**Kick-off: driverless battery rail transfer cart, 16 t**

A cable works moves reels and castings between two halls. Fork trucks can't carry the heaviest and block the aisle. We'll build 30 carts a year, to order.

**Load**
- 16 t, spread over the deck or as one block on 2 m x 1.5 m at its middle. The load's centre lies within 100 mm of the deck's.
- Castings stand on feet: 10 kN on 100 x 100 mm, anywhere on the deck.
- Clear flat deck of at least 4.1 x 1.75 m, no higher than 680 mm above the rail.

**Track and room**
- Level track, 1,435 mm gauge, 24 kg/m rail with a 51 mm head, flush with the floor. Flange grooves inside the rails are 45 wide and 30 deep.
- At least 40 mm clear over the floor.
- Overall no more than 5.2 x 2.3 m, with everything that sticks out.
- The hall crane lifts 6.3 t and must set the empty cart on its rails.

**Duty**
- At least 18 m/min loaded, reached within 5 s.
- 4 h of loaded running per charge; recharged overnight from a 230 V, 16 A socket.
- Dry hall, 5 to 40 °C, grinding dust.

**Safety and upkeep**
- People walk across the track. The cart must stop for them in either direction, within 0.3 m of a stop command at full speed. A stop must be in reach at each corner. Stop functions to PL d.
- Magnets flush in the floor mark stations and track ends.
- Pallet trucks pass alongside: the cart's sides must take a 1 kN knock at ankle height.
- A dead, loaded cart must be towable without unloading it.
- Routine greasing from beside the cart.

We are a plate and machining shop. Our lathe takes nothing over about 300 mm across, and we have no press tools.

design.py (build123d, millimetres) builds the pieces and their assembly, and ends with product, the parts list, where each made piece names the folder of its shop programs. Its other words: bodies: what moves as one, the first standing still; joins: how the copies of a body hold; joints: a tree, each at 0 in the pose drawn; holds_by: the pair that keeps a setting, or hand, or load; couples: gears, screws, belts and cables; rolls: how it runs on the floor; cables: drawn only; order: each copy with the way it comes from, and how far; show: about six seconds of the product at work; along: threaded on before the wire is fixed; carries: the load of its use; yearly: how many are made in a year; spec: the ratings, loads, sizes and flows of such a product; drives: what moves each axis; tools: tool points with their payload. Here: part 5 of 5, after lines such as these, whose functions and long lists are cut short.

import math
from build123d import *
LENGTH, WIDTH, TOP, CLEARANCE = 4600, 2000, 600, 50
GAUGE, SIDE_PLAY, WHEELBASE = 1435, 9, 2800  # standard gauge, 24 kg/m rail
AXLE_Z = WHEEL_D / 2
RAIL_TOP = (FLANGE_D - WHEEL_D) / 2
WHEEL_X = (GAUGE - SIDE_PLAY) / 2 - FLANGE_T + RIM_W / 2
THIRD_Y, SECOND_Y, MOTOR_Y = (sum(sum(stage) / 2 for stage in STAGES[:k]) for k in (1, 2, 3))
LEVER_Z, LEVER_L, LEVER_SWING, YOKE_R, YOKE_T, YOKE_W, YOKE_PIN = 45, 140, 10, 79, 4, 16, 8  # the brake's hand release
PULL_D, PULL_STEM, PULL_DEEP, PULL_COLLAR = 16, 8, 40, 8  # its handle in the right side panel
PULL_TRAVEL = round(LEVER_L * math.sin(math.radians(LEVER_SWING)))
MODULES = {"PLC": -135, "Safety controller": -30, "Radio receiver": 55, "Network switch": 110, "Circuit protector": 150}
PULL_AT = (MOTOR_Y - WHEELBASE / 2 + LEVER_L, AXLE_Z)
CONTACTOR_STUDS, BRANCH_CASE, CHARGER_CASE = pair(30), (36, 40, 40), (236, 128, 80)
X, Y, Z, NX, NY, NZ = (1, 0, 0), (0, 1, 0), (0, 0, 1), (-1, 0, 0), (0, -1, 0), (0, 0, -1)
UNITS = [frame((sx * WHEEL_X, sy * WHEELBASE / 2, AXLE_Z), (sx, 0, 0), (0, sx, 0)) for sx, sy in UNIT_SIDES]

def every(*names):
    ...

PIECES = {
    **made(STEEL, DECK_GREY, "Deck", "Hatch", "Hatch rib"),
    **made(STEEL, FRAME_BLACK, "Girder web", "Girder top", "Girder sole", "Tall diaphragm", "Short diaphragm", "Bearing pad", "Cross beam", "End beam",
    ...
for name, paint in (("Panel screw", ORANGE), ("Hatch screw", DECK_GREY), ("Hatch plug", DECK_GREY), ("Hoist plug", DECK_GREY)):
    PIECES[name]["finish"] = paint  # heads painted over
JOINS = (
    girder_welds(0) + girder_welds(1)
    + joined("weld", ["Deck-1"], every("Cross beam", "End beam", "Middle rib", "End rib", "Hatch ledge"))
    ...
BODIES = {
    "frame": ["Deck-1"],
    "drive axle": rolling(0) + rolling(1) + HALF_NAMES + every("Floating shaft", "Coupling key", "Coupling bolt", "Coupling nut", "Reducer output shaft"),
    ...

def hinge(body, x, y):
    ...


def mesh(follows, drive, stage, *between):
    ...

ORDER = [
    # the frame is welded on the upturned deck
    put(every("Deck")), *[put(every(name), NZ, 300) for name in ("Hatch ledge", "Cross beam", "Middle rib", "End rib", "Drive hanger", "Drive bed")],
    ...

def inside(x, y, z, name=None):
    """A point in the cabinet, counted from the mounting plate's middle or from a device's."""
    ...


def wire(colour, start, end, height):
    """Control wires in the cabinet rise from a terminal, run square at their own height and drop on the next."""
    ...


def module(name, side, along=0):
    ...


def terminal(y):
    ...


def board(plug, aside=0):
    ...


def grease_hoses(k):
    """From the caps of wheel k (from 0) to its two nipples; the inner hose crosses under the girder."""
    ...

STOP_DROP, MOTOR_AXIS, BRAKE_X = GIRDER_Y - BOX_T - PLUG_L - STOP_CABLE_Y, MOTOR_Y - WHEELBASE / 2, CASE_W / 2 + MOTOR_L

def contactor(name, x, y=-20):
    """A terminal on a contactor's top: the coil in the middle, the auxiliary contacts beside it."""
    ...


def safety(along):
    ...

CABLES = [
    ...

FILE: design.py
    *[wire("blue", terminal(min(max(y, -140), 140)), module(name, -1), 92) for name, y in MODULES.items()],
    wire("blue", board("supply"), terminal(-85), 97),
    wire("blue", board("safety supply"), safety(-16), 92),
    # commands
    wire("grey", terminal(-100), module("PLC", -1, 35), 97),
    wire("purple", module("Radio receiver", -1, -15), module("PLC", -1, 50), 97),
    wire("purple", module("PLC", 1, -20), inside(-60, 45, 50, "Motor controller"), 102),
    wire("green", module("PLC", -1, 43), module("Network switch", -1, -8), 107),
    wire("green", safety(32), module("Network switch", 1, -2), 102),
    wire("grey", board("inputs", 2.5), module("PLC", 1, 10), 92),
    wire("grey", board("beacons"), terminal(85), 97),
    # stop circuit: inputs, then outputs
    wire("yellow", terminal(-55), module("Safety controller", -1, -25), 97),
    wire("yellow", module("Radio receiver", 1, -5), safety(40), 92),
    wire("white", contactor("Main contactor", -12, 20), safety(24), 102),
    wire("white", contactor("Second contactor", -12, 20), safety(16), 97),
    wire("white", inside(-105, -50, CHARGER_CASE[2], "Charger"), safety(8), 107),
    wire("white", board("brake", -7), safety(0), 107),
    wire("yellow", safety(-40), inside(-60, 60, 50, "Motor controller"), 102),
    wire("yellow", safety(-32), board("contactor 1 feed"), 97),
    wire("yellow", safety(-24), board("contactor 2 feed"), 107),
    wire("yellow", safety(-8), contactor("Main contactor", 12, 20), 117),
    wire("yellow", contactor("Main contactor", 12), contactor("Second contactor", 12, 20), 102),
    wire("yellow", contactor("Second contactor", 12), board("brake feed"), 112),
    wire("grey", board("contactor 1"), contactor("Main contactor", 0), 112),
    wire("grey", board("contactor 2"), contactor("Second contactor", 0), 117),
    # grease hoses, and the brake's pull wire
    *[hose for k in range(len(UNITS)) for hose in grease_hoses(k)],
    {"d": 3, "finish": "steel", "through": [[body, [x, PULL_AT[0], RAIL_TOP + AXLE_Z], X] for body, x in
                                            (("brake lever", BRAKE_X + LEVER_Z), ("release handle", WIDTH / 2 - PULL_DEEP - PULL_TRAVEL))]},
]

PAYLOAD = 16000
product = {
    "name": "Heavy load rail transfer cart, 16 t",
    "yearly": 30,
    "pieces": PIECES,
    "bodies": BODIES,
    "joins": JOINS,
    "joints": [hinge("drive axle", 0, -WHEELBASE / 2), hinge("right idle wheel", WHEEL_X, WHEELBASE / 2), hinge("left idle wheel", -WHEEL_X, WHEELBASE / 2),
               hinge("third shaft", 0, THIRD_Y - WHEELBASE / 2), hinge("second shaft", 0, SECOND_Y - WHEELBASE / 2), hinge("motor rotor", 0, MOTOR_AXIS),
               {"name": "release handle", "type": "slide", "on": "frame", "moves": "release handle", "at": [WIDTH / 2, PULL_AT[0], RAIL_TOP + AXLE_Z],
                "axis": X, "range": [0, PULL_TRAVEL], "holds_by": "hand"},
               {"name": "brake lever", "type": "hinge", "on": "frame", "moves": "brake lever", "at": [BRAKE_X + LEVER_Z, MOTOR_AXIS, RAIL_TOP + AXLE_Z],
                "axis": NZ, "range": [0, LEVER_SWING]}],
    "couples": [mesh("third shaft", "drive axle", 0, "third", "output"), mesh("second shaft", "third shaft", 1, "second", "third"),
                mesh("motor rotor", "second shaft", 2, "input", "second"),
                {"follows": "brake lever", "drive": "release handle", "ratio": LEVER_SWING / PULL_TRAVEL, "cable": True}],
    # the motor gives 14 N m at 1500 rpm, and twice that torque for a start; through the reducer it moves the cart at 20.6 m/min
    "drives": [{"joint": "drive axle", "by": ["Motor stator-1", "Motor rotor-1"], "rated": 1000, "peak": 2000, "speed": 112, "brake": True}],
    "rolls": {"along": NY, "wheels": [["drive axle", "Wheel-1"], ["drive axle", "Wheel-2"], ["right idle wheel", "Wheel-3"], ["left idle wheel", "Wheel-4"]],
              "driven_by": "drive axle"},
    "tools": [{"on": "Deck-1", "at": [0, 0, RAIL_TOP + TOP], "payload_kg": PAYLOAD}],
    "carries": [{"on": every("Deck", "Hatch"), "newtons": PAYLOAD * 9.81}],
    "cables": CABLES,
    "order": ORDER,
    "show": [{"light": True, "seconds": 0.5}, {"move": {"drive axle": 400}, "seconds": 3.6}, {"move": {"drive axle": 0}, "seconds": 3.6}],
    # 2200 W is the motor's rating, for starts. Running loaded takes 1.55 kW from the cells, and empty 0.5 kW: 80% of their 8.6 kWh last 4.4 h under full load
    "spec": {"grams": 5500000, "volts": 48, "watts": 2200, "run_hours": 4},
}
